**Background**

Laboratories that run cell assays and ELISAs add the same reagent to hundreds of microplates a week. By hand pipette this is slow and uneven. They need a bench microplate reagent dispenser that one person can load, prime and start, and that can be cleaned between reagents. The maker builds laboratory instruments and expects to sell 1,000 a year.

**Goals**

- Fill plates of 96, 384 and 1536 wells, from 10 to 45 mm high.
- Give doses from 1 to 2,000 µL a well.
- Put 100 µL into all wells of a 96-well plate within 15 s.
- Let the whole reagent path come out without tools and stand 50 autoclave cycles of 20 minutes at 121 °C. Fitting it takes at most 30 N.
- Catch the priming liquid in a vessel that comes out or drains to a hose.
- Locate a plate that was dropped in by hand, with no play left while it is filled.

**Constraints**

- At most 400 mm wide, 420 mm deep and 240 mm high, closed and without the mains cord; at most 8 kg.
- Plates have the SBS footprint, 127.76 x 85.48 mm ±0.25, and wells at 9, 4.5 or 2.25 mm pitch. A filled plate weighs up to 300 g.
- 100 to 240 V mains through an IEC C14 inlet; USB B, 25-way serial and 15-way remote ports.
- 10 to 40 °C; outer surfaces are wiped with 70% ethanol. Spills must not reach mains parts.
- Fingers must not reach live parts or the running pump.
- Moulds have one cavity and simple side cores. Final assembly is by hand, with ordinary tools.

**Design reasoning**

**What the plate and the clock ask for**

The 15 s limit sets the number of channels. A pump that gives about 0.5 ml/s a channel needs 96 x 0.1 / 0.5 = 19 s with one tip, before any movement. Eight tips at 9 mm serve a column at once and need 2.4 s. They stay at 9 mm for all plates; finer plates are reached by shifting the row. A 1536-well plate needs 3 x 2.25 = 6.75 mm of shift and 47 x 2.25 = 106 mm between its first and last columns.

**Moving liquid without valves**

Eight syringes would dose well, but each puts a sliding seal and a valve in the reagent path, and all of that must come out and be autoclaved. A peristaltic pump wets only tubes, tips and an inlet weight.

The usual pump squeezes its tubes against a shoe, whose gap must be right for eight tubes at once. I stretch the tubes round the rotor instead. The collars on each silicone tube, 1.3 mm bore and 2.5 mm outside, stand 77 mm apart when slack and 108 mm when fitted, a stretch of 40%. That gives an estimated 2.4 N in each tube, which pinches it over the rollers. With half a turn of wrap and six rollers, about three bear on each tube.

One turn should give about 52 µL, still to be tested. A 200-step motor then gives 0.26 µL a full step, so 1 µL is four steps. At 600 rpm, 2,000 µL takes about 4 s.

**Thin needles that must not bend**

The rollers are 2 mm stainless needles on a 10.5 mm radius. Eight tubes load one with about 19 N. Held only at its ends, 64 mm apart, it would bend by 5 x 19 x 64³ / (384 x 193,000 x 0.785) = 0.4 mm and tilt by more than the 0.04 mm play in its bushes. A third disc in the middle cuts the span to 30 mm and the bend to about 0.02 mm.

The middle disc takes 5/8 of the load, 12 N on two bushes. That is 6 N / (2 x 3 mm) = 1.0 MPa, at about 0.7 m/s: 0.7 MPa m/s, where PTFE-filled PEEK bushes allow 1.3.

**A cassette that seats itself**

The tubes run between two PPSU housings. Ears on the housings slide into slots in the pump's aluminium cheeks, and tube tension pulls them against the slot ends. The lower slots have flat ends that place the tips. Two wires limit the pull when the cassette is handled. Eight M3 screws trim the tubes one by one: a turn is 0.5 mm in 108 mm, about 0.5% of stretch. A silicone cover grips their heads.

**Which part moves where**

The plate steps sideways under the tips. Stepping front to back would need 128 + 106 = 234 mm ahead of the hood, where stepping sideways takes 135 mm. The instrument would grow from about 364 to 463 mm deep, past the 420 mm limit.

A belt moves the carrier 40 mm a motor turn through 150 mm. A 2 mm lead screw would need 73 turns to the last column and 73 back, over 14 s at 600 rpm. The belt has a price: with the power off only the motor's cogging holds the carrier, 16 N mm / 6.37 mm = 2.5 N plus drag.

The pump moves up and down rather than the plate, so the carrier's arm needs only a low slot under the hood. The lift has 45 mm of stroke and stands on a 12 mm cross slide. Both use Tr8 x 2 screws. Their lead angle of 5.2° is below the 8.5° friction angle at 0.15, so the pump stays up without power. Three miniature rails guide the axes, set against dowels. Only the carrier is squared to the tips, by its four screws.

**Holding a plate dropped in by hand**

The nest is 86.2 x 128.4 mm between three corner stops, which leaves 0.6 to 0.7 mm of play for a nominal plate. At the fourth corner a sprung acetal lever takes it up. A fixed pin holds the lever open at home. As the carrier leaves, the lever pushes the plate into the opposite corner with about 3 N: 2 N of spring at 20 mm, against 12 mm.

**Liquid and mains in one box**

The tips rest over a polypropylene priming vessel that slides into the deck. A screw head in the channel's end keeps a drain hose from tipping it, and a magnet reports that it is in.

The deck has two trays, a 1.5 mm dam under the carrier's arm and a 4.5 mm curb round the mains side. The 24 V, 50 W supply stands 6 mm off the floor under a steel roof, and the floor has drains. Boots cover the backs of inlet and switch, because the pump's opening leads toward them.

**Processes for a thousand a year**

- Deck, hood, rotor cover, vessel and cassette housings are injection moulded, with draft and even walls. Awkward side holes in deck and hood are drilled afterwards.
- The chassis is 1.5 mm steel, laser cut, bent and powder coated. It takes pressed nuts and standoffs and carries the earth stud.
- Cheeks, tower and carrier are milled from 6061 aluminium and anodised; the bed is cut from 6 mm plate of the same, then tapped and reamed. They hold bearings, rails and dowels to places that bent sheet would not keep.
- The rotor discs are acetal; their bush seats are reamed.
- Steppers, rails, belt, 686 bearings, coupling, supply, switch, sensors and tubes are bought.

**Order of assembly**

Connectors, controller and supply go on the chassis. The bed is built up with rails, motors, belt and tower, then lowered in, followed by the supply's roof and the deck. The carrier goes on its saddle. The rotor is built, closed between its cheeks, coupled to its motor and bolted to the lift. The hood follows, then the vessel. The hood swings back 100° for service once its two side screws and the cord are out. The cassette is built and calibrated separately.

**Check against the brief**

- Plates: met. The tips stand about 51 mm above the nest when raised and 6 mm when lowered, for plates of 10 to 45 mm. The columns of a 1536-well plate need carrier positions from 43 to 149 mm, of 150; the cross slide has 12 mm for 6.75. A 300 g plate, 91 mm from the rail, bends the carrier's 25 x 6 mm arm by 3 x 91³ / (3 x 69,000 x 457) = 0.02 mm.
- Dose range: to be tested. The steps are fine enough, but closure of the tubes and release of 1 µL drops are not proven.
- 15 s a plate: to be tested. Pumping takes 12 x 100 / 520 = 2.3 s, which leaves over 12 s for the moves.
- Reagent path: it comes out without tools, met. Fifty autoclave cycles are to be tested, above all on the polypropylene tip band.
- Fitting force: to be tested. Once seated, the tubes pull 8 x 2.4 = 19 N; stretched by 43 mm to pass the cheeks, they pull about 25 N. That leaves 5 N for friction; if it takes more, the way over the cheeks must be shortened.
- Priming vessel: met; it slides out and has a spigot for a hose of 8 mm bore.
- Plate without play: to be tested. The lever pushes with about 3 N once the carrier has left home, but friction under a full plate and at the stops may use up the sideways share. The lever then needs a stronger spring.
- Size: met, at 355 mm wide, about 364 mm deep over vessel and hinges, and 215 mm high, against 400, 420 and 240 mm.
- Mass: met, at about 7.2 kg of the 8 kg allowed.
- Mains and ports: met. The supply takes 100 to 240 V through a C14 inlet, and the rear panel has the 25-way and 15-way connectors. The controller board ends 3 mm short of the rear wall's outside, so the USB B socket soldered to it overhangs by as much. It ends flush in its cut-out, with at least 0.6 mm of room all round.
- Ethanol wiping and 10 to 40 °C: to be tested.
- Moulds and assembly: not shown yet. The toolmaker must confirm that simple side cores in one cavity can form the hood's front opening and rear notch, and a first build that ordinary tools reach every screw.
- Spills: to be tested. A puddle deeper than the 1.5 mm dam gets inside and relies on roof and drains.
- Live parts: covered, to be tested with a test finger.
- Running pump out of reach: missed. The sliding cover shields the rotor from above and its sensor stops the pump when it is pushed back, but the opening in front has no shutter. Pump and tubes need that path free, but a finger could be caught between rollers and tubes, so this stays open. Before release the rotor needs a guard on every open side that stops the motor when it is opened, and the risk assessment must cover it. How it lets the cassette in, and clears the plate while the pump moves 45 mm down and 12 mm across, is still to be worked out. The model does not have this guard yet.

design.py (build123d, millimetres) builds the pieces and their assembly, and ends with product, the parts list, where each made piece names the folder of its shop programs. Its other words: bodies: what moves as one, the first standing still; joins: how the copies of a body hold; joints: a tree, each at 0 in the pose drawn; stops: copies that meet at the end of a range; couples: gears, screws, belts and cables; followers: pushed along until they touch; springs: their two ends; order: each copy with the way it comes from, and how far; show: about six seconds of the product at work; beside: lies by the product; pushed: stays until it is moved on; carries: the load of its use; yearly: how many are made in a year; spec: the ratings, loads, sizes and flows of such a product; harnesses: wires and cables with their ends, holds and runs, cut to length. Part 1 of 4:

FILE: design.py
"""Eight-channel peristaltic microplate dispenser. +x is the instrument's rear, -y its right side."""
import functools
import math

from build123d import *


# ---- chassis
FLOOR, SHEET, BEND = 5, 1.5, 1.5  # underside, thickness, inside radius
FRONT, REAR, SIDE = 12, 313, 169
SIDE_TOP, REAR_TOP, LIP_TOP = 74, 72, 22
STEP_Z, PANEL_X, PANEL_TOP, PANEL_HALF = 76, 304, 130, 140  # the recessed connector panel
VENTS = [203.5 + 10 * k for k in range(9)]
VENT_W, VENT_Z = 3, (22, 60)
HOOD_SCREW, EAR = (162, 90), 16  # x and z
INLET, INLET_CUT, INLET_PITCH = (72, 100), (28, 21), 40  # IEC 60320 C14
ROCKER, ROCKER_CUT = (112, 99), (22, 28.5)
INLET_BACK, ROCKER_BACK = 14, 18  # their bodies' depths
BOOT_L, BOOT_T, BOOT_GRIP, BOOT_TAPER = 35, 1.5, 9, 12  # boots keep a finger in the pump's opening off their tabs
DSUBS = {25: (-100, 86.5, 47.04, 38.4), 15: (-100, 107, 33.32, 24.7)}  # IEC 60807 D-sub: y, z, screw pitch, shell
DSUB_CUT, DSUB_BACK = (4.1, 11.4), (2.9, 10.7)  # its rear-mount cut-out and its back: so much longer than the shell, and so high
JACK_D, JACK_PITCH, JACK = 2.85, 0.635, (4.3, 6, 3.6)  # 4-40 UNC screw locks: hexagon, stud and thread lengths
USB, USB_CUT, USB_BODY = (-45, 20.5), (14, 13), (16, 12, 11)  # USB B; its socket's depth, width and height
LOCK, LOCK_HOLES = (-61, 83), [(0, 30), (0, 8)]
EARTH, REAR_CLIP = (33.5, 48), (-33.5, 48)
FEET = [(x, y) for x in (35, 282) for y in (-142, 142)]

# ---- mains switch: it stands at on. In each pole a sprung plunger slides over the fulcrum of a contact blade, which tips with a click
ROCKER_PIVOT, ROCKER_SWING, POLES = 1, 20, (-5.5, 5.5)
PLUNGER_D, PLUNGER_L, BARREL_D, BARREL_L, CLICK_D, CLICK_WIRE = 3, 7, 4.8, 11.5, 2.8, 0.35  # the plunger, its barrel and its spring
BLADE_W, BLADE_T, BLADE_Y, BLADE_TILT = 6.2, 0.6, (-10.8, 6), 10
BLADE_EAR, BLADE_TANG = (3.7, 5.5), (0.6, -0.5)  # y and z: by the ears the barrel tears a welded contact open; the tangs straddle the fulcrum
WELL_W, WELL_Z, FULCRUM_Z, CONTACT_Y, BLADE_REST_Y, TAB_T = 6.4, -16.5, -13.5, -10, 5, 0.8

# ---- deck
DECK_Z, WALL, DECK_HALF, DECK_REAR, DECK_DRAFT = 77, 3, 177.5, 315, 1.5
DECK_CORNER, DECK_BOW, DECK_NOSE_R, DECK_EDGE_R = 0, 3.5, 10, 5
SKIRT_X, SKIRT_Z = 55, 55
TRAYS, TRAY_X, TRAY_DEPTH = [(50, 160), (-163, -29)], (20, 117), 4
CHANNEL_END, CHANNEL_HALF, CHANNEL_Z = 130.5, 32.6, 54
BAY_X, BAY_HALF = 141, 150  # the opening under the hood
DAM_X, DAM_Y, DAM_H = (138.6, 140.8), (-160, 44), 1.5  # keeps spills out of it, under the carrier's arm
CURB_H, CURB_END = 4.5, 300  # from the pump's opening on round the mains side it stands higher than a puddle
SPRUE_PAD, SPRUE_D = (146, 124), 6  # the sprue is cut off level with the curb
DECK_POSTS, DECK_POST = [(40, -110), (40, 110), (296, -158), (296, 158)], 55

# ---- hood and console
HOOD_X, HOOD_HALF, HOOD_DRAFT, HOOD_CORNER, HOOD_EDGE = (135, 313), 173, 2, 11, 7
CROWN_X, CROWN_Z, CROWN_R = 222, 214.5, 1100
SLOPE, CONSOLE_AT, CONSOLE = 25, (212, -106.5, 174), (153, 98)
SCOOP_FOOT, SCOOP_RIM = -52, (-8, -30)  # y where the console's wall starts; where it ends, at the front and the rear
SLOT_Y, SLOT_TOP = -157.5, 92.5  # for the carrier's arm
GATE_Y, NOTCH_HALF, NOTCH_TOP = (35, 117), 134, 125  # the pump's opening; the notch round the connectors
FILM, PANE, PLATE, CONSOLE_STANDOFF, PCB = 0.28, 0.5, 1.5, 8, 1.6
OVERLAY = FILM + PANE  # one closed laminate: the film spans the keys, the clear pane the display
SCREEN_U, SCREEN = 29, (56.5, 70.5)
KEYS = [(-49, 0), (-34, 0), (-64, 0), (-49, 24), (-49, -24), (-19, 0), (-24, 22), (-24, -22), (-34.5, 39.5), (-34.5, -39.5)]
KEY_D, KEY_RISE, KEY_HOLE = 12.5, 0.7, 9.5
CONSOLE_STUDS = [(u, v) for u in (-70, 70) for v in (-42.5, 42.5)]
KEY_POSTS = [(u, s * v) for u, v in ((-14, 36), (-37, 13), (-62, 16)) for s in (-1, 1)]
DISPLAY_POSTS = [(SCREEN_U + u, v) for u in (-22, 22) for v in (-41.5, 41.5)]
KEY_BOARD = [(-70, -24), (-42, -46), (-8, -46), (-8, 46), (-42, 46), (-70, 24)]
HOOD_SWING = 100  # until the leaves meet the blocks' shoulders
HINGE_Y, HINGE_W, HINGE_T, TONGUE, SHOULDER, FORK, HINGE_PIN, LEAF_SCREW, HINGE_SCREW_Z = 150, 12, 9, 5, 8.4, 9.5, (5, -7), 10, 59

# ---- rotor cover
COVER_AT, COVER_W, COVER_H, COVER_L, COVER_TAIL, COVER_TRAVEL = (124, -1, 203), 116, 57, 121, 178, 100
COVER_BOSSES, TAIL_W, COVER_LIP, GUIDE_T = [(126, 61), (172, 61)], 86, 8, 5
GUIDE_Z, GUIDE_SCREWS = COVER_AT[2] - WALL - GUIDE_T, [(155, -7), (270, -7), (270, 92)]
PAD_D, PAD_T, PAD_FITTED, SPACER_T = 12, 3, 2.5, 2  # felt pads brake the cover; the sensor sees the steel spacer under the first
COVER_SENSOR = (COVER_AT[0] + COVER_BOSSES[0][0] - COVER_TRAVEL, COVER_AT[1] + COVER_BOSSES[0][1] - PAD_D / 2 - 1)

# ---- priming vessel
TIP_Y = 10  # the line of the tips, and the vessel's middle
VESSEL_X, VESSEL_HALF, VESSEL_WALL, NOSE_R = (-19, 129.5), 32, 2, 19
TROUGH_X, TROUGH_HALF, NECK_R, TROUGH_DEPTH = (6, 118), 23, 10.5, 18
DRAIN_X, SPIGOT_D, SPIGOT_END, BEAD_X = -23, 9, -6, 121  # the spigot takes a hose of 8 bore
PEG_Z, PEG_HOLE = 9, 3.1  # a screw's head in the channel's end holds the vessel down against a hose's pull
MAGNET_AT, MAGNET = (125.3, -15, 2), (4, 8)  # tells a sensor under the bed that the vessel is in

# ---- carrier
NEST_AT, NEST, CARRIER, CARRIER_T, POST_H, LEAD_IN = (67, -86, 85.5), (86.2, 128.4), (92, 134), 6, 5, 1.2  # SBS nest, ANSI/SLAS 1
ARM_Y, ARM_HALF, BOSS_W, BOSS_END, POCKET = -41, 12.7, 8.7, 77.5, 3.5
PIVOT, LEVER_SWING, LEVER_HEEL, SPRING_X = (54, -61), 20, (4.5, -6.6), 73.5
LEVER_T, LEVER_FACE = 8, [(-14, -6.7), (-2, 6.3)]  # open, its face stands outside the nest's corner
LOCK_THREADS = [(48, -49.4), (61.5, -49.4)]
TRAVEL, LIFT, SHIFT = 150, 45, 12  # of the carrier, and of the pump up and across

# ---- pump: its origin is the middle of the rotor
ROTOR_AT, SPAN, OUTER_T, INNER_T = (74, 71, 165), 86, 9, 12
CHEEK_Y, CHEEK_Z, CHEEK_NOSE = (-45, 29), (-15.5, 22), (-53, -1)
SLOT_END, SLOT_DEPTH, LOWER_SLOT, UPPER_SLOT = -29, 4, (-12.8, -7.6), (7.6, 19)  # take the cassette's ears
SLOT_RELIEF, SLOT_FLARE = 1.6, (3, 1.2)  # the lower slots' lead-in: long, and wide a side
REST_Y, REST_Z = (15.4, 27), (2.5, 9.5)  # the pocket in which its upper housing is parked, with the feed tubes above the cheek
BRIDGE_Y, BRIDGE_Z, BRIDGE_SCREWS = (-38.5, -16), (-7.5, 1.5), [(-33.5, -3), (-21, -3)]
DISC_D, DISC_T, DISC_PITCH, HUB_D, HUB_L = 28, 7, 34, 12, 10
NEEDLES, NEEDLE_D, NEEDLE_R, NEEDLE_L = 6, 2, 10.5, 70
BUSH_D, BUSH_L = 3.5, 3  # each needle spins in four dry bushes: 0.7 MPa m/s under the tubes at top speed
BUSH_SEAT = BUSH_D - 0.05  # reamed: the bushes are pressed in
SHAFT_D, JOURNAL_D, BEARING_D, BEARING_W, SHAFT_END = 8, 6, 13, 5, 60
BEARING_SEAT = BEARING_D + 0.01  # H7: the outer rings slide in by hand, and the rotor floats 0.2 between the seats' floors
COUPLING_X, COUPLING_L, COUPLING_D = 49.3, 25, 19
BLOCK_X, BLOCK_L, BLOCK_HALF = SPAN / 2 + INNER_T, 31, (29, 20)
BLOCK_SCREWS = [(y, z) for y in (-24.5, 24.5) for z in (-11.5, 11.5)]
ARM_T, ARM_SCREWS = 5, [(x, z) for x in (62.5, 78) for z in (2, -16)]
ARM_DOWELS = [(x, -7) for x, _ in ARM_SCREWS[::2]]
CHEEK_DOWELS = [(-15, 7), (15, -7)]  # put the rotor in line with its motor
DOWEL_D, DOWEL_L, DOWEL_TIGHT, DOWEL_FREE = 3, 8, 2.98, 3.02
INDEX_D, INDEX_L, INDEX_FACE, INDEX_CLAMP = 4, 20, 11, 24  # the rotor's sensor sees the coupling's longer screw once a turn

# ---- drives
BED_POST, BED_T = 45, 6
BED_Z = FLOOR + SHEET + BED_POST + BED_T
BED = [(142, -166), (208, -166), (208, -32), (296, -32), (296, 36), (193, 36), (193, 67), (142, 67)]
BED_POSTS = [(148, -100), (200, -90), (148, 60), (288, -24), (288, 28)]
RAIL_H, CAR_L, CAR_PITCH, PIN_D = 13, 45.4, 20, 4  # miniature rail 12 with the long carriage
CAR_Z = BED_Z + RAIL_H
NEMA, NEMA_PITCH, PILOT = 42.3, 31, 22  # NEMA 17
RAIL_X, RAIL_Y, HOME_Y = 158, -52, NEST_AT[1] + ARM_Y
BELT_X, PULLEY_Y, BELT_SPAN, BELT_Z, PULLEY_R, BELT_T = 183, -144.5, 200, 70, 5.4, 1.4  # GT2, 20 teeth: the radius at their roots, the belt over its teeth
CROSS_RAIL_X, CROSS_X, CROSS_Y, CROSS_FACE = 224, 229, 20, 266
TOWER_X, TOWER_T, TOWER_TOP, FOOT_T = (206, 256), 8, 187, 8
TOWER_Y = (CROSS_Y - TOWER_T / 2, CROSS_Y + TOWER_T / 2)
TOWER_SCREWS = [211, 229, 249]
LIFT_X, LIFT_Z, LIFT_RAIL_Z, NUT_REACH, NUT_T, NUT_SCREWS = 225, 158, 137, 18, 8, (-9, 9)
LIFT_SCREW = (228, TOWER_Y[1] + RAIL_H + ARM_T + NUT_REACH)
CROSS_NUT = (243, TOWER_Y[0] - NUT_REACH, 102)
BRACKET_T, BRACKET_SCREWS = 3, [(14, -13), (14, 13)]
SENSOR_HOLE = 12  # from the sensing face
BELT_SENSOR, CROSS_SENSOR, LIFT_SENSOR = (RAIL_X + 14.5, -118), (243, CROSS_Y - 14.5), (LIFT_X + 14.5, 172)
VESSEL_SENSOR = (135, TIP_Y + MAGNET_AT[1])
TIE_LUG, TOWER_TIE, MOTOR_TIE = 9, (244, 159), 9.5  # a screwed tie mount's hole lies so far from its bridge; its place on the tower and on a motor's back
# Rails and carriages are screwed down against two dowels each; only the carrier is squared to the tips, from above, by its four screws
RAIL_SIDE, CAR_SIDE = 6 + DOWEL_D / 2, 13.5 + DOWEL_D / 2
BED_DOWELS = [p for s in (-1, 1) for p in ((RAIL_X - RAIL_SIDE, RAIL_Y + s * 80), (CROSS_RAIL_X + s * 20, CROSS_Y + RAIL_SIDE))]
FOOT_DOWELS = [(CROSS_X + s * 13, CROSS_Y + CAR_SIDE) for s in (-1, 1)]
TOWER_DOWELS = [(LIFT_X - RAIL_SIDE, LIFT_RAIL_Z + s * 44) for s in (-1, 1)]
LIFT_DOWELS = [(LIFT_X - CAR_SIDE, LIFT_Z + s * 13) for s in (-1, 1)]
LEVER_STOP = (RAIL_X - 10, HOME_Y - (CAR_L + PIN_D) / 2)
BED_PINS = [(RAIL_X - 10, HOME_Y + TRAVEL + (CAR_L + PIN_D) / 2), (CROSS_X + (CAR_L + PIN_D) / 2, CROSS_Y + 10), (CROSS_X - SHIFT - (CAR_L + PIN_D) / 2, CROSS_Y + 10)]
LIFT_PINS = [(LIFT_X + 8.5, z) for z in (LIFT_Z + (CAR_L + PIN_D) / 2, LIFT_Z - LIFT - (CAR_L + PIN_D) / 2)]
BOARD_AT, BOARD = (261.5, -92, FLOOR + 8), (97, 120)
BOARD_HOLES = [(-44, -55), (37, -55), (-44, 55), (37, 25)]
SUPPLY_AT, SUPPLY_HOLES = (214, 125), [(-26, 0), (29, 0)]  # the usual 99 x 82 x 30 case: two M3, 55 apart, 5 deep
SUPPLY_RISE, ROOF_T, ROOF_X, ROOF_Y, ROOF_H = 6, 1, (157, 278), (82.5, 167), 46  # it stands off the floor, under a roof that is open to the rear only
ROOF_FOOT, ROOF_LIP, ROOF_SCREWS = 13, 8, [(150, 100), (150, 150)]
DRAINS = [(132, y) for y in (-60, 60, 135)]  # what gets onto the floor runs out

# ---- cassette: it lies on the bench beside the instrument, tips up
CASSETTE_AT, GAP = (210, 267, 0), 55  # the lower housing's face; the slack tubes, whose way round the needles is 86: 2.4 N in each pinches it shut
CASE_W, CASE_WALL, EAR_W, EAR_Y = SPAN - 0.4, 1.6, 92.6, (4, 16)
LOWER_L, LOWER_H, LOWER_EAR, LOWER_EAR_Y, UPPER_L, UPPER_H = 44, 14.5, 5, (EAR_Y[0], 26), 49, 11.2
TUBE_D, TUBE_BORE, TUBE_Z, TRIM_Z, WIRE_X, WIRE_Z = 2.5, 1.3, 4.5, 8.2, 39, 9.7
WIRE_BOW = 31.5  # the slack wires are 90 long; lifting the ears over the cheeks takes 85
TUBES = [s * (8 + 6 * k) for s in (-1, 1) for k in range(4)[::s]]
TIPS, TIP_ROW = [9 * (k - 3.5) for k in range(8)], 36  # pitch 9, ANSI/SLAS 4
FASTENER, FASTENER_Y, EXIT_Y, EXIT_PITCH = (5.6, 6, 9.4), 8, 25, 2.7
FASTENER_BACKS, COLLAR = (-CASE_WALL - 0.1 - FASTENER[1], GAP + FASTENER_Y + FASTENER[1]), (4.2, 4)  # the tubes' collars bear on these faces
LOWER_SCREWS, UPPER_SCREWS = [(x, y) for x in (-36.5, 36.5) for y in (11, 26)], [(0, 16), (36, 17), (-36, 42)]
FEED_X, WEIGHT_AT = 84, (-156, -68)  # 400 of feed tube reach the floor of a 1 l bottle on the bench
WEIGHT_D, WEIGHT_L, WEIGHT_BORE = 17, 20, TUBE_D - 0.2
WEIGHT_HOLES = [(3.2 * (k // 2 - 1.5), 1.6 * (-1) ** k) for k in range(8)]

# ---- screws: pitch, clearance hole, and the head's diameter for socket, button and countersunk
PITCH, CLEAR = {3: 0.5, 4: 0.7}, {3: 3.4, 4: 4.5}
HEAD = {"ISO4762": {3: 5.5, 4: 7}, "ISO7380": {3: 5.7, 4: 7.6}, "ISO10642": {3: 6.72, 4: 8.96}}
CLINCH_HOLE = {3: 4.2, 4: 5.4}

X, Y, Z = Vector(1, 0, 0), Vector(0, 1, 0), Vector(0, 0, 1)
BASE = (Align.CENTER, Align.CENTER, Align.MIN)
CUT = Mode.SUBTRACT


def tan(degrees):
    return math.tan(math.radians(degrees))


def facing(at, way, x=None):
    """A place at a point, with its z along way."""
    return Plane(origin=at, x_dir=x, z_dir=way).location


def square(pitch, a=0, b=0):
    return [(a + i * pitch / 2, b + j * pitch / 2) for i in (-1, 1) for j in (-1, 1)]


def ring(count, r, start=0):
    return [(r * math.cos(t), r * math.sin(t)) for t in (math.radians(start + 360 * k / count) for k in range(count))]


def block(xs, ys, zs, mode=Mode.ADD):
    with Locations((min(xs), min(ys), min(zs))):
        Box(*(abs(b - a) for a, b in (xs, ys, zs)), align=Align.MIN, mode=mode)


def patch(xs, ys, r=0, mode=Mode.ADD):
    with Locations((sum(xs) / 2, sum(ys) / 2)):
        w, h = abs(xs[1] - xs[0]), abs(ys[1] - ys[0])
        RectangleRounded(w, h, r, mode=mode) if r else Rectangle(w, h, mode=mode)


def outline(points, mode=Mode.ADD):
    """A polygon of (x, y), or (x, y, corner radius)."""
    face = Face(Wire.make_polygon([p[:2] for p in points]))
    for p in points:
        if len(p) > 2:
            face = face.fillet_2d(p[2], [face.vertices().sort_by_distance((*p[:2], 0))[0]])
    add(face if face.normal_at().Z > 0 else -face, mode=mode)


def bore(mouths, way, d, depth, mode=CUT):
    with Locations(*[facing(p, way) for p in mouths]):
        Cylinder(d / 2, depth, align=BASE, mode=mode)


def tapped(mouths, way, m, depth):
    """Blind threads, drilled three pitches deeper."""
    bore(mouths, way, m, depth)
    bore(mouths, way, m - PITCH[m], depth + 3 * PITCH[m])


def countersunk(mouths, way, m, depth):
    bore(mouths, way, CLEAR[m], depth)
    with Locations(*[facing(p, way) for p in mouths]):
        Cone(HEAD["ISO10642"][m] / 2, m / 2, (HEAD["ISO10642"][m] - m) / 2, align=BASE, mode=CUT)


def turned(points):
    """A body of revolution about z, from (radius, z)."""
    with BuildSketch(Plane.XZ) as half:
        outline(points)
    revolve(half.sketch, Axis.Z)


CONSOLE_PLACE = Location(CONSOLE_AT, (0, -SLOPE, 0))  # on the film's face; x runs up the slope
CONSOLE_SEAT, CONSOLE_WINDOW = Plane(CONSOLE_PLACE).offset(-OVERLAY - PLATE), (140, 90)
LEAF_PLACES = [Location((HOOD_X[1], s * HINGE_Y, DECK_Z), (0, -HOOD_DRAFT, 0)) for s in (-1, 1)]
HINGE_AT = (LEAF_PLACES[0] * Pos(HINGE_PIN[0], 0, HINGE_PIN[1])).position
HOOD_SCREW_Y = HOOD_HALF - (HOOD_SCREW[1] - DECK_Z) * tan(HOOD_DRAFT)
PEG = Location((CHANNEL_END, TIP_Y, CHANNEL_Z), (0, 1, 0)) * facing((0, 0, PEG_Z), -X)


# ======== housing ========
def strip(points, t, r):
    """The section of a bent sheet, from the corners of its middle line."""
    with BuildSketch() as section:
        with BuildLine():
            offset(FilletPolyline(*points, radius=r + t / 2, mode=Mode.PRIVATE), t / 2, kind=Kind.INTERSECTION)
        make_face()
    return section.sketch


def d_shape(length, height, r):
    with BuildSketch() as shape:
        Trapezoid(length, height, 80, rotation=180)
        fillet(vertices(), r)
    return shape.sketch


def chassis_cutouts():
    """The holes of the floor (x, y), a side (x, z), the rear wall and the connector panel (y, z)."""
    with BuildSketch() as floor:
        for d, places in ((CLEAR[4], DECK_POSTS + BED_POSTS), (CLINCH_HOLE[3], [(BOARD_AT[0] + x, BOARD_AT[1] + y) for x, y in BOARD_HOLES]),
                          (CLEAR[3], [(SUPPLY_AT[0] + x, SUPPLY_AT[1] + y) for x, y in SUPPLY_HOLES] + ROOF_SCREWS), (5, DRAINS)):
            with Locations(*places):
                Circle(d / 2)
        with Locations((BELT_X, PULLEY_Y + BELT_SPAN)):  # for the key of the belt's tensioner
            SlotOverall(12, 8, rotation=90)
    with BuildSketch() as side:
        for x in VENTS:
            patch((x - VENT_W / 2, x + VENT_W / 2), VENT_Z, 1)
        with Locations(HOOD_SCREW):
            Circle(CLINCH_HOLE[3] / 2)
    with BuildSketch() as rear:
        with Locations(USB):
            RectangleRounded(*USB_CUT, 1)
        with Locations(EARTH, REAR_CLIP, (-HINGE_Y, HINGE_SCREW_Z), (HINGE_Y, HINGE_SCREW_Z)):
            Circle(CLEAR[4] / 2)
    with BuildSketch() as panel:
        with Locations(ROCKER):
            Rectangle(*ROCKER_CUT)
        with Locations(INLET):
            RectangleRounded(*INLET_CUT, 3)
            with GridLocations(INLET_PITCH, 0, 2, 1):
                Circle(CLEAR[3] / 2)
        for y, z, pitch, shell in DSUBS.values():
            with Locations((y, z)):
                add(d_shape(shell + DSUB_CUT[0], DSUB_CUT[1], 3.3))
                with GridLocations(pitch, 0, 2, 1):
                    Circle(1.55)
        with Locations(*[(LOCK[0] + y, LOCK[1] + z) for y, z in LOCK_HOLES]):
            Circle(CLINCH_HOLE[4] / 2)
    return floor.sketch, side.sketch, rear.sketch, panel.sketch


def make_chassis():
    h, relief = SHEET / 2, BEND + 2 * SHEET
    floor, side, rear, panel = chassis_cutouts()
    with BuildPart() as ends:
        section = strip([(FRONT + h, LIP_TOP + 5), (FRONT + h, FLOOR + h), (REAR - h, FLOOR + h), (REAR - h, STEP_Z - h), (PANEL_X - h, STEP_Z - h), (PANEL_X - h, PANEL_TOP + 5)], SHEET, BEND)
        extrude(Plane.XZ * section, SIDE - relief, both=True)
        for s in (-1, 1):
            block((REAR - SHEET, REAR), (0, s * (SIDE - SHEET - 0.3)), (FLOOR + relief, REAR_TOP))
            block((FRONT + 20, REAR), (s * PANEL_HALF, s * SIDE), (REAR_TOP, PANEL_TOP), CUT)
        block((0, FRONT + 20), (-SIDE, SIDE), (LIP_TOP, PANEL_TOP), CUT)
        block((0, REAR), (-SIDE, SIDE), (PANEL_TOP, PANEL_TOP + 10), CUT)
        extrude(Plane.YZ.offset(REAR - SHEET) * rear, SHEET, mode=CUT)
        extrude(Plane.YZ.offset(PANEL_X - SHEET) * panel, SHEET, mode=CUT)
    with BuildPart() as chassis:
        extrude(Plane.YZ * strip([(h - SIDE, PANEL_TOP), (h - SIDE, FLOOR + h), (SIDE - h, FLOOR + h), (SIDE - h, PANEL_TOP)], SHEET, BEND), REAR, dir=X)
        with BuildSketch(Plane.XZ):
            outline(chassis_side(FLOOR))
            add(side, mode=CUT)
        extrude(amount=SIDE, both=True, mode=Mode.INTERSECT)
        add(ends.part)
        extrude(floor, FLOOR + SHEET, mode=CUT)
    return chassis.part


def chassis_side(foot):
    relief, (x, z), e = BEND + 2 * SHEET, HOOD_SCREW, EAR / 2
    return [(FRONT + relief, foot), (REAR - relief, foot), (REAR - relief, FLOOR + relief), (REAR, FLOOR + relief), (REAR, SIDE_TOP), (x + e, SIDE_TOP), (x + e, z + e, 3),
            (x - e, z + e, 3), (x - e, SIDE_TOP), (TRAY_X[1] + 8, SIDE_TOP), (TRAY_X[1] + 8, SIDE_TOP - TRAY_DEPTH - 1), (FRONT + relief, SIDE_TOP - TRAY_DEPTH - 1)]


def make_supply_roof():
    (x0, x1), (y0, y1), h, relief = ROOF_X, ROOF_Y, ROOF_T / 2, 3 * ROOF_T
    with BuildPart() as roof:
        front = strip([(x0 - 2 * ROOF_FOOT, h), (x0 + h, h), (x0 + h, ROOF_H - h), (x1 + 5, ROOF_H - h)], ROOF_T, ROOF_T)
        sides = strip([(y0 + h, -5), (y0 + h, ROOF_H - h), (y1 - h, ROOF_H - h), (y1 - h, 2 * ROOF_H)], ROOF_T, ROOF_T)
        extrude(Plane.XZ.offset(-y0 - relief) * front, y1 - y0 - 2 * relief, dir=Y)
        extrude(Plane.YZ.offset(x0 + relief) * sides, x1 - x0, dir=X)
        block((x0 - ROOF_FOOT, x1), ROOF_Y, (0, ROOF_H + ROOF_LIP), Mode.INTERSECT)
        bore([(*p, 0) for p in ROOF_SCREWS], Z, CLINCH_HOLE[3], ROOF_T)
    return roof.part


@functools.cache
def deck_body(inset):
    """The deck's outside, or what lies inset from it; the rear end stays open."""
    half, x = DECK_HALF - inset, DECK_CORNER + inset
    with BuildPart() as body:
        with BuildSketch(Plane.XY.offset(FLOOR)):
            with BuildLine():
                ThreePointArc((x, half), (x - DECK_BOW, 0), (x, -half))
                Polyline((x, -half), (DECK_REAR + 20, -half), (DECK_REAR + 20, half), (x, half))
            make_face()
        extrude(amount=DECK_Z - FLOOR - inset, dir=Z, taper=DECK_DRAFT)
        fillet(body.edges().group_by(Axis.Z)[-1].sort_by(Axis.X)[0], DECK_NOSE_R - 1.2 * inset)
        fillet([e for e in body.edges() if abs(e.center().Y) > half - 5 and e.center().Z > FLOOR + 1 and e.center().X < DECK_REAR], DECK_EDGE_R - inset)
        for ys in TRAYS:
            with BuildSketch(Plane.XY.offset(DECK_Z - inset)):
                patch((TRAY_X[0] - inset / 2, TRAY_X[1] + inset / 2), (ys[0] - inset / 2, ys[1] + inset / 2), 12 + inset / 2)
            extrude(amount=-TRAY_DEPTH, taper=40, mode=CUT)
            fillet(body.edges(Select.LAST).group_by(Axis.Z)[0], 4 + inset)
        with BuildSketch(Plane.XY.offset(CHANNEL_Z - inset)):
            patch((-40, CHANNEL_END + inset), (TIP_Y - CHANNEL_HALF - inset, TIP_Y + CHANNEL_HALF + inset), 6 + inset)
        extrude(amount=30, taper=-1, mode=CUT)
    return body.part


def deck_notches():
    """What the sides' skirts leave open, and all behind the rear end."""
    with BuildPart() as notches:
        for s in (-1, 1):
            with BuildSketch(Plane.XZ.offset(s * (DECK_HALF - 10))):
                outline([(SKIRT_X - 1, 0), (DECK_REAR + 60, 0), (DECK_REAR + 60, SKIRT_Z), (SKIRT_X + 1, SKIRT_Z, 5)])
            extrude(amount=s * 60)
        with BuildSketch(Plane.XZ):
            outline([(DECK_REAR - 0.8, 0), (DECK_REAR + 60, 0), (DECK_REAR + 60, DECK_Z), (DECK_REAR, DECK_Z)])
        extrude(amount=DECK_HALF + 50, both=True)
    return notches.part


def make_deck(drilled=True):
    with BuildPart() as deck:
        add(deck_body(0))
        add(deck_body(WALL), mode=CUT)
        for x, y in DECK_POSTS:  # bosses for threaded inserts
            foot = FLOOR + SHEET + DECK_POST
            top = DECK_Z - WALL - (TRAY_DEPTH if x < BAY_X else 0)
            with Locations((x, y, foot)):
                Cone(4.6, 4.8, top - foot + 0.5, align=BASE)
                Cone(2.48, 2.4, top - foot, align=BASE, mode=CUT)
        add(deck_notches(), mode=CUT)
        with BuildSketch(Plane.XY.offset(DECK_Z - WALL - 1)):
            patch((BAY_X, DECK_REAR + 20), (-BAY_HALF, BAY_HALF), 5)
            patch((BAY_X, BELT_X + 15), (-SIDE + 6, 0), 4)
            patch((REAR - 1, DECK_REAR + 20), (-HINGE_Y - 8, HINGE_Y + 8))
            for s in (-1, 1):
                patch((HOOD_SCREW[0] - EAR / 2 - 1, HOOD_SCREW[0] + EAR / 2 + 1), (s * (SIDE - 8), s * (SIDE + 0.5)), 0.8)
        extrude(amount=WALL + 2, mode=CUT)
        with BuildSketch(Plane.XY.offset(DECK_Z)):
            patch((BAY_X - 5, SPRUE_PAD[0] + 4), (SPRUE_PAD[1] - 7, SPRUE_PAD[1] + 7), 4)
        extrude(amount=-WALL)
        with BuildSketch(Plane.XY.offset(DECK_Z)):
            patch(DAM_X, (DAM_Y[0], DAM_Y[1] + 1))
        extrude(amount=DAM_H, taper=2)
        with BuildSketch(Plane.XY.offset(DECK_Z)):
            (x0, x1), (y1, y0) = DAM_X, [BAY_HALF + BAY_X - x for x in DAM_X]
            outline([(x0, DAM_Y[1]), (x1, DAM_Y[1]), (x1, y0, 5), (CURB_END, y0), (CURB_END, y1), (x0, y1, 5 + x1 - x0)])
            with Locations(SPRUE_PAD):
                Circle(SPRUE_D / 2 + 0.2)
        extrude(amount=CURB_H, taper=2)
        with Locations(*[(BEAD_X - 4.5, TIP_Y + s * (CHANNEL_HALF + 1.4), CHANNEL_Z) for s in (-1, 1)]):  # the vessel snaps past these
            Cone(2, 1.8, 10, align=BASE)
        if drilled:
            with Locations(PEG):
                Cylinder(PEG_HOLE / 2, 2 * WALL + 1, mode=CUT)
    return deck.part


def crown(x):
    return CROWN_Z - (x - CROWN_X) ** 2 / (2 * CROWN_R)


@functools.cache
def hood_body(inset):
    """The hood's outside, or what lies inset from it: a drafted block under a crowned top that falls to the console."""
    sections = []
    for x in range(HOOD_X[0] - 8, HOOD_X[1] + 12, 8):
        top = crown(x) - inset
        fall = top - (CONSOLE_AT[2] + (x - CONSOLE_AT[0]) * tan(SLOPE) - inset / math.cos(math.radians(SLOPE)))
        low = top - 2 * math.log1p(math.exp(fall / 2))
        share = max(x - HOOD_X[0], 0) / (HOOD_X[1] - HOOD_X[0])
        foot, rim = SCOOP_FOOT + 0.75 * inset, SCOOP_RIM[0] + (SCOOP_RIM[1] - SCOOP_RIM[0]) * share**3 + 0.75 * inset
        wall = Edge.make_bezier((x, foot, low), (x, foot + 0.62 * (rim - foot), low), (x, rim - 0.55 * (rim - foot), top), (x, rim, top))
        rest = Wire.make_polygon([(x, rim, top), (x, 200, top), (x, 200, 0), (x, -200, 0), (x, -200, low), (x, foot, low)], close=False)
        sections.append(Wire([wall, *rest.edges()]))
    with BuildPart() as body:
        with BuildSketch(Plane.XY.offset(DECK_Z)):
            patch((HOOD_X[0] + inset, HOOD_X[1] - inset), (inset - HOOD_HALF, HOOD_HALF - inset), HOOD_CORNER + 3 - inset)
        extrude(amount=150, taper=HOOD_DRAFT)
        add(Solid.make_loft(sections), mode=Mode.INTERSECT)
        tops = body.faces().filter_by(GeomType.BSPLINE).edges()
        fillet([e for e in body.faces().filter_by(lambda f: f.geom_type != GeomType.BSPLINE).edges() if e in tops], HOOD_EDGE - inset)
    return body.part


def hood_openings():
    """The front opening for pump, cover and carrier arm; the rear notch."""
    top, slit = COVER_AT[2] + 0.6, COVER_AT[1] - 1
    with BuildPart() as front:
        with BuildSketch(Plane.YZ.offset(HOOD_X[0] + 12)):
            outline([(SLOT_Y, DECK_Z), (GATE_Y[1], DECK_Z), (GATE_Y[1], top, 8), (slit, top), (slit, top - WALL - 1.2), (GATE_Y[0], top - WALL - 1.2), (GATE_Y[0], SLOT_TOP), (SLOT_Y, SLOT_TOP)])
        extrude(amount=-60)
    with BuildPart() as rear:
        with BuildSketch(Plane.YZ.offset(HOOD_X[1] - 8)):
            outline([(-NOTCH_HALF - 1, DECK_Z), (NOTCH_HALF + 1, DECK_Z), (NOTCH_HALF, NOTCH_TOP, 4), (-NOTCH_HALF, NOTCH_TOP, 4)])
        extrude(amount=60)
    return front.part, rear.part


def hood_holes():
    """Drilled after moulding: the places of the holes' mouths, with z out of the hood."""
    sides = [facing((HOOD_SCREW[0], s * HOOD_SCREW_Y, HOOD_SCREW[1]), Y * s) for s in (-1, 1)]
    return sides + [p * facing((0, 0, LEAF_SCREW), X) for p in LEAF_PLACES] + [CONSOLE_PLACE * Pos(u, v, -OVERLAY - PLATE) for u, v in CONSOLE_STUDS]


def console_recess():
    with BuildPart() as recess:
        with BuildSketch(CONSOLE_SEAT):
            patch((-CONSOLE[0] / 2 - 1.2, CONSOLE[0] / 2 + 0.2), (-CONSOLE[1] / 2 - 0.4, CONSOLE[1] / 2 + 0.4), 3)
        extrude(amount=6, dir=Z)
    return recess.part


def make_hood(drilled=True):
    u, v = [c / 2 for c in CONSOLE]
    with BuildPart() as room:
        add(hood_body(WALL))
        with BuildSketch(CONSOLE_SEAT.offset(-WALL)):  # the console's ledge
            patch((-u - 3.7, u + 1.8), (-v - 2.2, v + 2.2), 4)
        extrude(amount=6, dir=Z, mode=CUT)
        for x, y in GUIDE_SCREWS:  # bosses for the cover's guide
            with Locations((x, y, GUIDE_Z + GUIDE_T)):
                Cone(3.1, 3.4, 20, align=BASE, mode=CUT)
        for s in (-1, 1):  # pads that bear on the chassis' ears
            with Locations(Location((HOOD_SCREW[0], s * (SIDE + 2), HOOD_SCREW[1] + 8), (0.6 * s, 0, 0))):
                Box(10, 3.7, 30, mode=CUT)
    with BuildPart() as hood:
        add(hood_body(0))
        add(room.part, mode=CUT)
        add(console_recess(), mode=CUT)
        with BuildSketch(CONSOLE_SEAT.offset(1)):
            Rectangle(*CONSOLE_WINDOW)
            chamfer(vertices(), 13)
        extrude(amount=6, dir=-Z, mode=CUT)
        for x, y in GUIDE_SCREWS:
            with Locations((x, y, GUIDE_Z + GUIDE_T)):
                Cone(1.2, 1.1, crown(x) - WALL - GUIDE_Z - GUIDE_T, align=BASE, mode=CUT)
        with BuildSketch(Plane.XY.offset(DECK_Z)):  # ribs beside the hinges
            for y in (s * HINGE_Y + k * (HINGE_W / 2 + 1.6) for s in (-1, 1) for k in (-1, 1)):
                patch((HOOD_X[1] - 2.5, HOOD_X[1] + 2.5), (y - 1.2, y + 1.2))
        extrude(amount=31, taper=0.6)
        add(hood_openings(), mode=CUT)
        if drilled:
            with Locations(*hood_holes()):
                Cylinder(CLEAR[3] / 2, 2 * WALL + 1, mode=CUT)
    return hood.part


def make_console_plate():
    with BuildPart() as plate:
        with BuildSketch():
            RectangleRounded(*CONSOLE, 2.5)
            with Locations((SCREEN_U, 0)):
                Rectangle(SCREEN[0] + 2, SCREEN[1] + 2, mode=CUT)
            for d, places in ((KEY_HOLE, KEYS), (3, CONSOLE_STUDS), (CLINCH_HOLE[3], KEY_POSTS + DISPLAY_POSTS)):
                with Locations(*places):
                    Circle(d / 2, mode=CUT)
        extrude(amount=PLATE)
    return plate.part


def key_domes(z):
    """The embossed keys, standing on z."""
    with BuildPart() as domes:
        with Locations(*[(u, v, z) for u, v in KEYS]):
            Cone(KEY_D / 2 + 0.4 * z, KEY_D / 2 + 0.4 * z - KEY_RISE, KEY_RISE, align=BASE)
    return domes.part


def make_keypad():
    with BuildPart() as film:
        with BuildSketch():
            RectangleRounded(*CONSOLE, 2.5)
            with Locations((SCREEN_U, 0)):
                RectangleRounded(*SCREEN, 1.5, mode=CUT)
        extrude(amount=FILM)
        add(key_domes(FILM))
        add(key_domes(0), mode=CUT)
    return film.part


def make_display_window():
    with BuildPart() as pane:
        with BuildSketch():
            RectangleRounded(*CONSOLE, 2.5)
            with Locations(*KEYS):
                Circle(KEY_HOLE / 2, mode=CUT)
        extrude(amount=PANE)
    return pane.part


def make_key_board():
    with BuildPart() as board:
        with BuildSketch():
            outline(KEY_BOARD)
            with Locations(*KEY_POSTS):
                Circle(1.6, mode=CUT)
        extrude(amount=PCB)
    return board.part


def make_main_board():
    with BuildPart() as board:
        Box(*BOARD, PCB, align=BASE)
        with Locations(*BOARD_HOLES):
            Hole(1.6)
    return board.part


def make_hinge_leaf():
    (px, pz), half = HINGE_PIN, HINGE_W / 2
    with BuildPart() as leaf:
        with BuildSketch(Plane.XZ):
            outline([(0, pz - 4, 4), (HINGE_T, pz - 4, 4), (HINGE_T, 2), (5, 31, 1), (0, 31)])
        extrude(amount=half, both=True)
        block((-1, 10), (-TONGUE / 2 - 0.1, TONGUE / 2 + 0.1), (pz - 4, pz - 4 + FORK), CUT)
        bore([(px, -half, pz)], Y, 3.1, HINGE_W)
        bore([(0, 0, LEAF_SCREW)], X, CLEAR[3], 9)
        bore([(4.5, 0, LEAF_SCREW)], X, 6, 5)
    return leaf.part


KNUCKLE_HOLE = ([(HINGE_AT.X - REAR, -TONGUE / 2, HINGE_AT.Z - HINGE_SCREW_Z)], Y, 3.1, TONGUE)
LOCK_REACH = 10  # from the cheek's thread to the carrier's, with the cross slide at home and the pump parked 37 down by the controller
LOCK_HOLE = ([(6, LOCK_REACH, 0)], Z, CLEAR[4], 21)


def make_hinge_block():
    top = HINGE_AT.Z - HINGE_SCREW_Z + 3.8
    with BuildPart() as knuckle:
        block((0, HINGE_T), (-HINGE_W / 2, HINGE_W / 2), (-5, top - SHOULDER))
        block((0, HINGE_T), (-TONGUE / 2, TONGUE / 2), (0, top))
        bore(*KNUCKLE_HOLE)
        bore([(0, 0, 0)], X, 4, HINGE_T)
    return knuckle.part


def make_transport_lock():
    with BuildPart() as lock:
        with BuildSketch(Plane.YZ):
            outline([(-5, 0, 1), (14, 0, 1), (14, 20, 0.5), (5, 20, 1.6), (5, 35, 1), (-5, 35, 1)])
        extrude(amount=12)
        bore([(0, y, z) for y, z in LOCK_HOLES], X, CLEAR[4], 12)
        bore(*LOCK_HOLE)
    return lock.part


def cover_angle(inset, xs):
    """What lies inset from the cover's top and side, between two ends that lean with the draft."""
    with BuildPart() as angle:
        with BuildSketch(Plane.XY.offset(-COVER_H)):
            patch(xs, (-9, COVER_W + 9))
        extrude(amount=COVER_H + 5, dir=(tan(1), 0, 1))
        with BuildSketch(Plane.YZ.offset(xs[0])):
            outline([(-inset, -COVER_H), (COVER_W - inset + (COVER_H - inset) * tan(1), -COVER_H), (COVER_W - inset, -inset, max(8 - inset, 2)), (-inset, -inset)])
        extrude(amount=xs[1] - xs[0] + 5, mode=Mode.INTERSECT)
    return angle.part


def make_rotor_cover():
    with BuildPart() as cover:
        add(cover_angle(0, (0, COVER_L - 1)))
        add(cover_angle(WALL, (WALL, COVER_L)), mode=CUT)
        add(cover_angle(COVER_LIP, (-1, WALL + 1)), mode=CUT)
        with BuildSketch():  # grip
            with Locations((3.5, 55.5)):
                SlotOverall(73, 4.4, rotation=90)
        extrude(amount=1.6, taper=25)
        with BuildSketch():  # tail
            outline([(COVER_L - 2, 0), (COVER_TAIL, 0, 5), (COVER_TAIL, TAIL_W, 5), (COVER_L + 14, TAIL_W, 10), (COVER_L - 2, TAIL_W + 20)])
        extrude(amount=-WALL)
        with Locations(*[(x, y, -WALL - GUIDE_T - PAD_FITTED) for x, y in COVER_BOSSES]):
            Cone(2.87, 2.95, GUIDE_T + PAD_FITTED, align=BASE)
            Cone(1.2, 1.11, GUIDE_T + PAD_FITTED + 1, align=BASE, mode=CUT)
    return cover.part


def make_cover_guide():
    x0, x1, y = COVER_SENSOR[0], COVER_AT[0] + COVER_BOSSES[1][0], COVER_AT[1] + COVER_BOSSES[0][1]
    with BuildPart() as guide:
        with BuildSketch():
            outline([(143.5, -13, 3), (304, -13, 3), (304, 99, 3), (250, 99, 3), (230, 76, 10), (143.5, 76, 3)])
            with Locations(((x0 + x1) / 2, y)):
                SlotOverall(x1 - x0 + 5.9, 6.3, mode=CUT)
            patch((180, 255), (3, 42), 8, CUT)
        extrude(amount=GUIDE_T)
        bore([(*p, 0) for p in GUIDE_SCREWS], Z, CLEAR[3], GUIDE_T)
        bore([(COVER_SENSOR[0], COVER_SENSOR[1] - SENSOR_HOLE, 0)], Z, 3, GUIDE_T)
    return guide.part


def vessel_plan(inset):
    half = VESSEL_HALF - inset
    with BuildSketch() as plan:
        patch((VESSEL_X[0] + inset, VESSEL_X[1] - inset), (-half, half), 5.5 - inset)
        with Locations((DRAIN_X + 10, 0)):
            SlotCenterToCenter(20, 2 * (NOSE_R - inset))
    return plan.sketch


def trough(grow):
    """The vessel's hollow, grown by its wall; it falls toward the drain."""
    def level(z, g):
        with BuildSketch(Plane(Location((DRAIN_X, 0, z), (0, -1 if z < 20 else 0, 0)))) as plan:
            x0, x1, w, n = TROUGH_X[0] - DRAIN_X, TROUGH_X[1] - DRAIN_X + g, TROUGH_HALF + g, NECK_R + g
            half = [(-n, n, n - 0.5), (8 - 0.25 * g, n, 12 - g), (x0 - 0.25 * g, w, 22 + g), (x1, w, 8 + g)]
            outline(half + [(x, -y, r) for x, y, r in half[::-1]])
        return plan.sketch

    top = DECK_Z - CHANNEL_Z
    with BuildPart() as hollow:
        loft([level(top - TROUGH_DEPTH - grow, grow - 2.5), level(top + 1, grow)], ruled=True)
        fillet(hollow.faces().sort_by(Axis.Z)[0].edges(), 4 + grow)
        with BuildSketch(Plane.YZ.offset(2 + grow)):  # the ridge that breaks the jets
            outline([(-12 + 1.25 * grow, 0), (12 - 1.25 * grow, 0), (0, 17 - 1.77 * grow, 1.5 - grow / 2)])
        ridge = extrude(amount=130, dir=X, mode=Mode.PRIVATE)
        add(split(ridge, Plane((2 + grow, 0, 0), z_dir=(1, 0, -0.3)), mode=Mode.PRIVATE), mode=CUT)
    return hollow.part


def peg_hole():
    return facing((VESSEL_X[1] - VESSEL_WALL - 0.5, 0, PEG_Z), X) * Solid.make_cone(2.9, 3.9, 20)


def make_vessel():
    top = DECK_Z - CHANNEL_Z
    with BuildPart() as under:
        extrude(vessel_plan(VESSEL_WALL), top - VESSEL_WALL, taper=0.6)
        add(trough(VESSEL_WALL), mode=CUT)
    with BuildPart() as vessel:
        extrude(vessel_plan(0), top, taper=0.6)
        fillet(vessel.edges().group_by(Axis.Z)[-1], 1.2)
        add(under.part, mode=CUT)
        with Locations((DRAIN_X, 0, SPIGOT_END)):
            Cone(SPIGOT_D / 2 - 0.1, SPIGOT_D / 2 + 0.1, top - TROUGH_DEPTH - SPIGOT_END - 1, align=BASE)
            Cone(2.9, 3.1, top - SPIGOT_END, align=BASE, mode=CUT)
        add(trough(0), mode=CUT)
        add(peg_hole(), mode=CUT)
        with Locations(MAGNET_AT):
            height = top - VESSEL_WALL - MAGNET_AT[2]
            Cone(3.2, 3.4, height, align=BASE)
            Cone(1.7, 1.5, height, align=BASE, mode=CUT)
            Cylinder(MAGNET[0] / 2 - 0.05, MAGNET[1], align=BASE, mode=CUT)
        for s in (-1, 1):
            with Locations(*[(VESSEL_X[0] + 5.5 + 2.2 * k, s * (VESSEL_HALF - 0.3), 0) for k in range(5)]):  # grip ribs
                Cone(0.85, 0.65, top - 5, align=BASE)
            with Locations((BEAD_X, s * (VESSEL_HALF - 0.85), 0)):  # snap bead
                Cone(1.15, 1.05, 10, align=BASE)
    return vessel.part


def make_drain_cap():
    with BuildPart() as cap:
        turned([(0, -1.5), (6, -1.5, 1), (6, 6), (4.25, 6), (4.25, 0), (0, 0)])
    return cap.part


# ======== carrier ========
CARRIER_SEAT = ([(SPRING_X, ARM_Y - ARM_HALF, 0.5)], Y, 4.5, 6)  # the spring's seats: mouth, way, diameter, depth
LEVER_SEAT = ([(SPRING_X - PIVOT[0], LEVER_FACE[1][1], POCKET + 0.5)], -Y, 4.6, 2)

def make_carrier():
    (w, l), (nw, nl), edge = [c / 2 for c in CARRIER], [c / 2 for c in NEST], ARM_Y - ARM_HALF
    heel = Vector(LEVER_HEEL).rotate(Axis.Z, -LEVER_SWING).Y + PIVOT[1]  # where the lever stops when no plate is there
    end, tab = RAIL_X - NEST_AT[0] + 14, PIVOT[0] + 5.5
    with BuildPart() as carrier:
        with BuildSketch(Plane.XY.offset(-CARRIER_T)):
            outline([(-w, -l, 5), (nw, -l, 2.2), (nw, heel - 1.5), (tab, heel - 1.5), (tab, edge, 2.2), (end, edge, 2), (end, ARM_Y + ARM_HALF, 2), (w, ARM_Y + ARM_HALF, 3.2), (w, l, 5), (-w, l, 5)])
            patch((-34.5, 34.5), (-46, 21.5), 5, CUT)
        extrude(amount=CARRIER_T + POST_H)
        with BuildSketch():  # all but the corner stops and the boss
            Rectangle(400, 400)
            for xs, ys in (((-w, -28), (-l, -48)), ((-w, -27), (42, l)), ((29, w), (42, l)), ((nw, BOSS_END), (edge, edge + BOSS_W))):
                patch(xs, ys, mode=CUT)
            Rectangle(*NEST)
            with Locations(*[(sx * (nw - 1.8), sy * (nl - 1.8)) for sx, sy in ((-1, -1), (-1, 1), (1, 1))]):
                Circle(3.1)
        extrude(amount=POST_H, mode=CUT)
        with BuildSketch(Plane.XY.offset(POST_H - LEAD_IN)):
            RectangleRounded(*NEST, 4)
        extrude(amount=LEAD_IN + 1, taper=-45, mode=CUT)
        with BuildSketch(Plane.XY.offset(-POCKET)):  # the lever's seat
            outline([(25.5, heel), (tab + 2.2, heel), (tab + 2.2, edge), (nw, edge, 3)])
        extrude(amount=POCKET + POST_H, mode=CUT)
        bore([(x, 30, 0) for x in (-30, 30)], -Z, 3.2, CARRIER_T)
        bore([(*p, 0) for p in square(CAR_PITCH, RAIL_X - NEST_AT[0], ARM_Y)], -Z, CLEAR[3], CARRIER_T)
        bore([(*p, POST_H) for p in LOCK_THREADS], -Z, 4, CARRIER_T + POST_H)
        bore([(*PIVOT, 0)], -Z, 4, CARRIER_T)
        bore(*CARRIER_SEAT)
    return carrier.part


def before_lever():
    """A strip in front of the lever's face."""
    a, b = map(Vector, LEVER_FACE)
    with BuildSketch() as room:
        with Locations(facing(a, Z, b - a)):
            patch((-3, (b - a).length + 3), (0, 3))
    return room.sketch


def make_lever():
    """Its origin is on the pivot, at its underside."""
    (hx, hy), (tip, root) = LEVER_HEEL, LEVER_FACE
    back = LEVER_STOP[1] + PIN_D / 2 - NEST_AT[1] - PIVOT[1]
    with BuildPart() as lever:
        with BuildSketch():
            outline([(tip[0], tip[1] - 0.8), (hx, hy), (hx, back, 2.2), (31, back, 1), (31, root[1], 1), (*root, 2), tip])
        extrude(amount=LEVER_T)
        extrude(Pos(0, 0, LEVER_T - LEAD_IN) * before_lever(), LEAD_IN + 1, taper=-45, mode=CUT)
        bore([(0, 0, 0)], Z, 2.9, 6)
        bore(*LEVER_SEAT)
    return lever.part


def make_lever_pin():  # knurled where it sits in the lever
    neck = CARRIER_T - POCKET + 0.1
    with BuildPart() as pin:
        turned([(0, -neck - 1), (3, -neck - 1), (3, -neck), (1.97, -neck), (1.97, 0), (1.5, 0), (1.5, 4.7), (1.2, 5), (0, 5)])
    return pin.part


SPRING_ENDS = [(NEST_AT[0] + SPRING_X, NEST_AT[1] + y, NEST_AT[2] + 0.5) for y in (ARM_Y - ARM_HALF + 6, PIVOT[1] + 4.3)]
SPRING_D, SPRING_WIRE, SPRING_L = 4, 0.35, SPRING_ENDS[0][1] - SPRING_ENDS[1][1]


def make_lever_spring():
    with BuildPart() as spring:
        Cylinder(SPRING_D / 2, SPRING_L, align=BASE)
        Hole(SPRING_D / 2 - SPRING_WIRE)
    return spring.part


BELT_BACK = BELT_X - PULLEY_R - BELT_T - RAIL_X  # from the carriage's middle
SADDLE_H, CLAMP_SCREWS = NEST_AT[2] - CARRIER_T - CAR_Z, [(-4, 5.3), (4, 5.3)]
SADDLE_THREADS = ([(BELT_BACK, y, z) for y, z in CLAMP_SCREWS], -X, 3, 6)


def make_saddle():
    with BuildPart() as saddle:
        with BuildSketch(Plane.XY.offset(-4)):
            outline([(-13.5, -14, 2), (13.5, -14), (BELT_BACK, -8), (BELT_BACK, 8), (13.5, 14), (-13.5, 14, 2)])
        extrude(amount=SADDLE_H + 4)
        block((-14, 14.5), (-14, 14), (-4, 0), CUT)
        bore([(*p, 0) for p in square(CAR_PITCH)], Z, CLEAR[3], SADDLE_H)
        tapped(*SADDLE_THREADS)
    return saddle.part


def make_belt_clamp():
    with BuildPart() as clamp:
        block((0, 3.5), (-8, 8), (-4, SADDLE_H))
        block((0, 0.8 * BELT_T), (-8, 8), (-4, BELT_Z + 3.2 - CAR_Z), CUT)
        bore([(0, y, z) for y, z in CLAMP_SCREWS], X, 3.2, 4)
    return clamp.part


IDLER_SEAT, IDLER_THREAD, CLIP_GROOVE = BELT_Z - BED_Z - 4.4, 5.1, (4, 8.8, 0.75)  # the groove's diameter, height over the seat and width


def make_idler_post():
    seat, (d, z, w) = IDLER_SEAT, CLIP_GROOVE
    with BuildPart() as post:
        turned([(0, 0), (5, 0), (5, seat - 0.5), (3.5, seat - 0.5), (3.5, seat), (2.48, seat), (2.48, seat + z), (d / 2, seat + z), (d / 2, seat + z + w), (2.48, seat + z + w), (2.48, seat + 11), (0, seat + 11)])
        tapped([(0, 0, 0)], Z, 4, IDLER_THREAD)
    return post.part


# ======== bed, cross stage and lift ========
def rail_holes(length):
    count = (length - 10) // 25 + 1
    return [25 * (k - (count - 1) / 2) for k in range(count)]


BELT_RAIL, CROSS_RAIL, LIFT_RAIL = 200, 60, 100
BELT_RAIL_SCREWS = [(RAIL_X, RAIL_Y + rail_holes(BELT_RAIL)[k]) for k in (0, 2, 5, 7)]
CROSS_RAIL_SCREWS = [(CROSS_RAIL_X + x, CROSS_Y) for x in rail_holes(CROSS_RAIL)[::2]]
LIFT_RAIL_SCREWS = [(LIFT_X, LIFT_RAIL_Z + z) for z in rail_holes(LIFT_RAIL)]
BRACKET_HOLES = [(CROSS_FACE + x, CROSS_NUT[1] + y) for x, y in BRACKET_SCREWS]
BED_THREADS = BELT_RAIL_SCREWS + CROSS_RAIL_SCREWS + BRACKET_HOLES + [(x + SENSOR_HOLE, y) for x, y in (BELT_SENSOR, VESSEL_SENSOR)] + [(CROSS_SENSOR[0], CROSS_SENSOR[1] - SENSOR_HOLE)]


def make_bed():
    with BuildPart() as bed:
        with BuildSketch():
            outline([(*p, 6) for p in BED])
            with Locations((BELT_X, PULLEY_Y + BELT_SPAN)):  # the idler slides to tension the belt
                SlotOverall(8.5, CLEAR[4], rotation=90, mode=CUT)
        extrude(amount=-BED_T)
        for d, places in ((3, BED_THREADS), (4, BED_POSTS), (PIN_D - 0.02, BED_PINS + [LEVER_STOP]), (DOWEL_TIGHT, BED_DOWELS), (PILOT + 0.1, [(BELT_X, PULLEY_Y)])):
            bore([(*p, 0) for p in places], -Z, d, BED_T)
        countersunk([(*p, 0) for p in square(NEMA_PITCH, BELT_X, PULLEY_Y)], -Z, 3, BED_T)
    return bed.part


def bracket_holes():
    """The holes of the motor bracket's foot (x, y) and upright (y, z)."""
    with BuildSketch() as foot:
        with Locations(*BRACKET_SCREWS):
            Circle(CLEAR[3] / 2)
    with BuildSketch() as upright:
        with Locations((0, CROSS_NUT[2] - BED_Z)):
            Circle(PILOT / 2 + 0.15)
            with Locations(*square(NEMA_PITCH)):
                Circle(CLEAR[3] / 2)
    return foot.sketch, upright.sketch


BRACKET = (22, 22, CROSS_NUT[2] - BED_Z + 22)  # foot, half width, height


def make_motor_bracket():
    (reach, half, top), h = BRACKET, BRACKET_T / 2
    foot, upright = bracket_holes()
    with BuildPart() as bracket:
        extrude(Plane.XZ * strip([(reach + 5, h), (-h, h), (-h, top + 5)], BRACKET_T, BRACKET_T), half, both=True)
        block((-BRACKET_T, reach), (-half, half), (0, top), Mode.INTERSECT)
        extrude(foot, BRACKET_T, mode=CUT)
        extrude(Plane.YZ * upright, -BRACKET_T, mode=CUT)
    return bracket.part


def make_tower_foot():
    with BuildPart() as foot:
        with BuildSketch():
            patch(TOWER_X, (CROSS_Y - 15, LIFT_SCREW[1] + 22), 3)
        extrude(amount=FOOT_T)
        bore([(*LIFT_SCREW, 0)], Z, PILOT + 0.1, FOOT_T)
        bore([(*p, 0) for p in square(CAR_PITCH, CROSS_X, CROSS_Y) + square(NEMA_PITCH, *LIFT_SCREW)], Z, CLEAR[3], FOOT_T)
        bore([(*p, FOOT_T) for p in square(CAR_PITCH, CROSS_X, CROSS_Y)], -Z, 6, 3)
        bore([(*p, 0) for p in FOOT_DOWELS], Z, DOWEL_TIGHT, FOOT_T)
        countersunk([(x, CROSS_Y, 0) for x in TOWER_SCREWS], Z, 4, FOOT_T)
    return foot.part


TOWER_THREADS = ([(x, -TOWER_T / 2, CAR_Z + FOOT_T) for x in TOWER_SCREWS], Z, 4, 9)
NUT_THREADS = ([(x, -NUT_REACH, 0) for x in NUT_SCREWS], Y, 3, 7)


def make_tower():
    """Its origin is on the rail's face."""
    with BuildPart() as tower:
        block(TOWER_X, (-TOWER_T, 0), (CAR_Z + FOOT_T, TOWER_TOP))
        bore([(x, 0, z) for x, z in LIFT_RAIL_SCREWS + [(LIFT_SENSOR[0] + SENSOR_HOLE, LIFT_SENSOR[1]), TOWER_TIE]], -Y, 3, TOWER_T)
        bore([(x, 0, z) for x, z in TOWER_DOWELS], -Y, DOWEL_TIGHT, TOWER_T)
        bore([(x, 0, z) for x, z in LIFT_PINS], -Y, PIN_D - 0.02, TOWER_T)
        countersunk([(CROSS_NUT[0], 0, CROSS_NUT[2] + z) for z in NUT_SCREWS], -Y, 3, TOWER_T)
        tapped(*TOWER_THREADS)
    return tower.part
